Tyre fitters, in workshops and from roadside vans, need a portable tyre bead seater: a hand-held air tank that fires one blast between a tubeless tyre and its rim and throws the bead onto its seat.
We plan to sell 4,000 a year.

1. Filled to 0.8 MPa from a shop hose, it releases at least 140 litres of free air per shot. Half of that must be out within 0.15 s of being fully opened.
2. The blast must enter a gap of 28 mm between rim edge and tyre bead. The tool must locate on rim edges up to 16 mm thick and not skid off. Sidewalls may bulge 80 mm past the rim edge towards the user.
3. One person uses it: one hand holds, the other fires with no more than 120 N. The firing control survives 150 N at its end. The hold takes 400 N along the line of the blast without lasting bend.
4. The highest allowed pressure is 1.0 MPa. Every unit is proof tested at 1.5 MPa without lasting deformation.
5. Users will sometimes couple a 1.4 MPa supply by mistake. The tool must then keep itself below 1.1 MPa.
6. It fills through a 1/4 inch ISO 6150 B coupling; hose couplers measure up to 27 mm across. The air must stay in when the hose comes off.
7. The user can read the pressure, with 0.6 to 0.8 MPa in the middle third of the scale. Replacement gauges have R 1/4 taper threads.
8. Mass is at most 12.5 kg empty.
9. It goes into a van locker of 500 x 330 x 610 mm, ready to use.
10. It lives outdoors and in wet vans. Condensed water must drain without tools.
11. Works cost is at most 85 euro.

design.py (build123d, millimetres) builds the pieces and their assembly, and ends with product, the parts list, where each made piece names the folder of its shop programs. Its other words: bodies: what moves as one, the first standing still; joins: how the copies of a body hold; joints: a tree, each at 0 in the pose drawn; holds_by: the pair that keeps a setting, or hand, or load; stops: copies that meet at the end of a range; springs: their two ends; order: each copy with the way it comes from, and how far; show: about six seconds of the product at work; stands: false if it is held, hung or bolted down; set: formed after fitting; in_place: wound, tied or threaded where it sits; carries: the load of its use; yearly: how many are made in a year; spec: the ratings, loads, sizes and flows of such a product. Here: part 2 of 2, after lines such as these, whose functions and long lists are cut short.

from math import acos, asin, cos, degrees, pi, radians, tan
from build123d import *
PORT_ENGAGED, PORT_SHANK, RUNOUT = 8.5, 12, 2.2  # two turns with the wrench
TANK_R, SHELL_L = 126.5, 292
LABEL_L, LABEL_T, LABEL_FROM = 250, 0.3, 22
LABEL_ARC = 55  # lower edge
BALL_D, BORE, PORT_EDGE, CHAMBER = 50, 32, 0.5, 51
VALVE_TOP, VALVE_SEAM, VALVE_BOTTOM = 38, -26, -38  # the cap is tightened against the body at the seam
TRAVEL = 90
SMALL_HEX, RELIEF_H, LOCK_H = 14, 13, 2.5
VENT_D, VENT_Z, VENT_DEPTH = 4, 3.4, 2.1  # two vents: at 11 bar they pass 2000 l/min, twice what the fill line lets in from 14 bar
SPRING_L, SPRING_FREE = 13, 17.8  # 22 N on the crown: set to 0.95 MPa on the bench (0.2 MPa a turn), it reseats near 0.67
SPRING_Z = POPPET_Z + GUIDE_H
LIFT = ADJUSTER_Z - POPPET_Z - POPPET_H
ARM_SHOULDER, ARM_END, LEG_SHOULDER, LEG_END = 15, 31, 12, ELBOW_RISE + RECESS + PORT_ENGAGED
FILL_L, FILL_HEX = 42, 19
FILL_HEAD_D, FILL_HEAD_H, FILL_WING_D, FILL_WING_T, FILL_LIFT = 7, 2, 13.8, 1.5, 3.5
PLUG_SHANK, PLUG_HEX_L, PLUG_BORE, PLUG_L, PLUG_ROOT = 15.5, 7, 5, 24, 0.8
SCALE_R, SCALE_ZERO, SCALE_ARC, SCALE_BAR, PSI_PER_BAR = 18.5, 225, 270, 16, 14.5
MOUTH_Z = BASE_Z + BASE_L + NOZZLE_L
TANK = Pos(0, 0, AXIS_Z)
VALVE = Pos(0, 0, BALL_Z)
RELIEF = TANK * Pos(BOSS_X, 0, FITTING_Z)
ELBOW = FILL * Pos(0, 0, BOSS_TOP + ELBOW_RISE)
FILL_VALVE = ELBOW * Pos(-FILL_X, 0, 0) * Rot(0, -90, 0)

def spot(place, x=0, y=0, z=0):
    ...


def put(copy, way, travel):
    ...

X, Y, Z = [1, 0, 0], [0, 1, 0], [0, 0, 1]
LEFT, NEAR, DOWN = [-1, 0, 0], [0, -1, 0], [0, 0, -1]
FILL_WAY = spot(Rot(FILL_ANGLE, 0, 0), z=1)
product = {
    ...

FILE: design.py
    "stops": [
        *[{"joint": "blast", "at": at, "between": ["Lever-1", "Valve body-1"]} for at in (0, TRAVEL)],
        *[{"joint": "fill", "at": at, "between": ["Fill poppet-1", "Fill valve-1"]} for at in (0, FILL_LIFT)],
        {"joint": "relief", "at": 0, "between": ["Poppet seal-1", "Relief body-1"]},
        {"joint": "relief", "at": LIFT, "between": ["Poppet-1", "Adjuster-1"]},
    ],
    "springs": [{"copy": "Spring-1", "from": ["poppet", spot(RELIEF, z=SPRING_Z)], "to": ["tank", spot(RELIEF, z=SPRING_Z + SPRING_L)]}],

    "order": [
        {"put": ["Shell-1"]},
        put("Outlet stub-1", Z, 20), put("Boss-1", Z, 20), put("Boss-2", Z, 20), put("Boss-3", FILL_WAY, 20),
        put("Head-1", LEFT, 40), put("Head-2", X, 40), put("Carry handle-1", NEAR, 30),
        {"group": "barrel", "steps": [{"put": ["Barrel base-1"]}, put("Nozzle-1", Z, 20), put("Rim lip-1", Y, 20)]},
        {"group": "stem", "steps": [{"put": ["Stem-1"]}, put("Stem gasket-1", NEAR, 40)]},
        {"group": "cap", "steps": [{"put": ["Valve cap-1"]}, put("Seat O-ring-2", Z, 15), put("Seat-2", Z, 15)]},
        {"group": "lever", "steps": [{"put": ["Lever-1"]}, put("Grip-1", X, 110)]},
        {"group": "main valve", "steps": [
            {"put": ["Valve body-1"]}, put("Seat O-ring-1", DOWN, 55), put("Seat-1", DOWN, 55),
            {"put": ["@stem"], "path": [[0, 40, 0], [0, 0, -45]]},
            put("Ball-1", DOWN, 60), put("@cap", DOWN, 25), put("Stem O-ring-1", NEAR, 35),
            put("Gland-1", NEAR, 35), put("@lever", NEAR, 25), put("Washer-1", NEAR, 20), put("Dome nut-1", NEAR, 20)]},
        {"group": "poppet", "steps": [{"put": ["Poppet-1"]}, put("Poppet seal-1", DOWN, 10)]},
        {"group": "safety valve", "steps": [
            {"put": ["Relief body-1"]}, put("@poppet", Z, 20), put("Spring-1", Z, 35), put("Adjuster-1", Z, 30), put("Lock nut-1", Z, 25),
            {"put": ["Pull ring-1"], "in_place": "threaded"}]},
        put("@main valve", Z, 25), put("@safety valve", Z, 20),
        {"put": ["Gauge case-1", "Gauge socket-1", "Gauge dial-1", "Dial screw-1", "Dial screw-2", "Gauge window-1", "Gauge pointer-1"],
         "from": Z, "travel": 25},
        put("Elbow-1", FILL_WAY, 20), put("Restrictor-1", LEFT, 20),
        {"put": ["Fill valve-1", "Fill poppet-1"], "from": LEFT, "travel": 20}, put("Plug-1", LEFT, 40),
        put("@barrel", Z, 25), put("Label-1", spot(Rot(LABEL_FROM + LABEL_ARC / 2, 0, 0), y=-1), 30),
    ],
    "show": [
        {"move": {"fill": FILL_LIFT}, "seconds": 0.4},  # the hose's air opens the fill valve
        {"move": {"pressure": SCALE_ARC / 2}, "seconds": 1.8},  # filled to 8 bar
        {"move": {"fill": 0}, "seconds": 0.4},
        {"move": {"blast": TRAVEL}, "seconds": 0.6},
        {"move": {"pressure": 0}, "seconds": 0.6},
        {"move": {"blast": 0}, "seconds": 1},
        {"move": {"relief": LIFT}, "seconds": 0.8},  # the ring is pulled as a test
        {"move": {"relief": 0}, "seconds": 0.4},
    ],
    "stands": False,  # held by its handle; put down, it rolls until the handle meets the floor
    "carries": [{"on": ["Carry handle-1"], "newtons": 150, "way": NEAR}],
    "spec": {
        "size": [450, None, 552], "grams": 11100,
        "mates": [["Boss-1", "G1/4"]],  # Rp1/4 takes any replacement gauge; the hose's coupler fits the bought plug
        "loads": [{"in": "Shell-1", "bar": 10}, {"in": "Head-1", "bar": 10}, {"in": "Valve body-1", "bar": 25}, {"joint": "blast", "newtons": 150},
                  {"on": "Carry handle-1", "newtons": 400, "way": Z}],  # the hand's share of the recoil; its short peak of 1 kN goes into the tank's mass
        "work": [{"drive": "blast", "by": "hand", "out": "blast", "travel": TRAVEL, "newtons": 8000}],  # N mm, against the seats' friction
        "flows": [  # main valve, blast, fill line, and the safety valve just under its setting
            {"of": "air", "bar": 10, "in": spot(VALVE, z=VALVE_BOTTOM + 5), "out": spot(VALVE, z=VALVE_TOP - 5),
             "open": {"blast": TRAVEL}, "shut": {"blast": 0}, "bore": BORE},
            {"of": "air", "bar": 10, "in": spot(TANK, z=TANK_R), "out": [0, 0, MOUTH_Z - 2], "open": {"blast": TRAVEL, "fill": 0},
             "shut": {"blast": 0, "fill": 0}, "bore": 17},
            {"of": "air", "bar": 10, "in": spot(FILL_VALVE, z=FILL_L / 2 + PLUG_L), "out": spot(ELBOW, z=4 - LEG_END),
             "open": {"fill": FILL_LIFT}, "shut": {"fill": 0}, "bore": 2.5},
            {"of": "air", "bar": 9, "in": spot(RELIEF, z=2 - PORT_SHANK), "out": spot(RELIEF, y=1 - SMALL_HEX / 2, z=VENT_Z),
             "open": {"relief": LIFT, "fill": 0}, "shut": {"relief": 0, "fill": 0}, "bore": 1.5},
        ],
    },
}
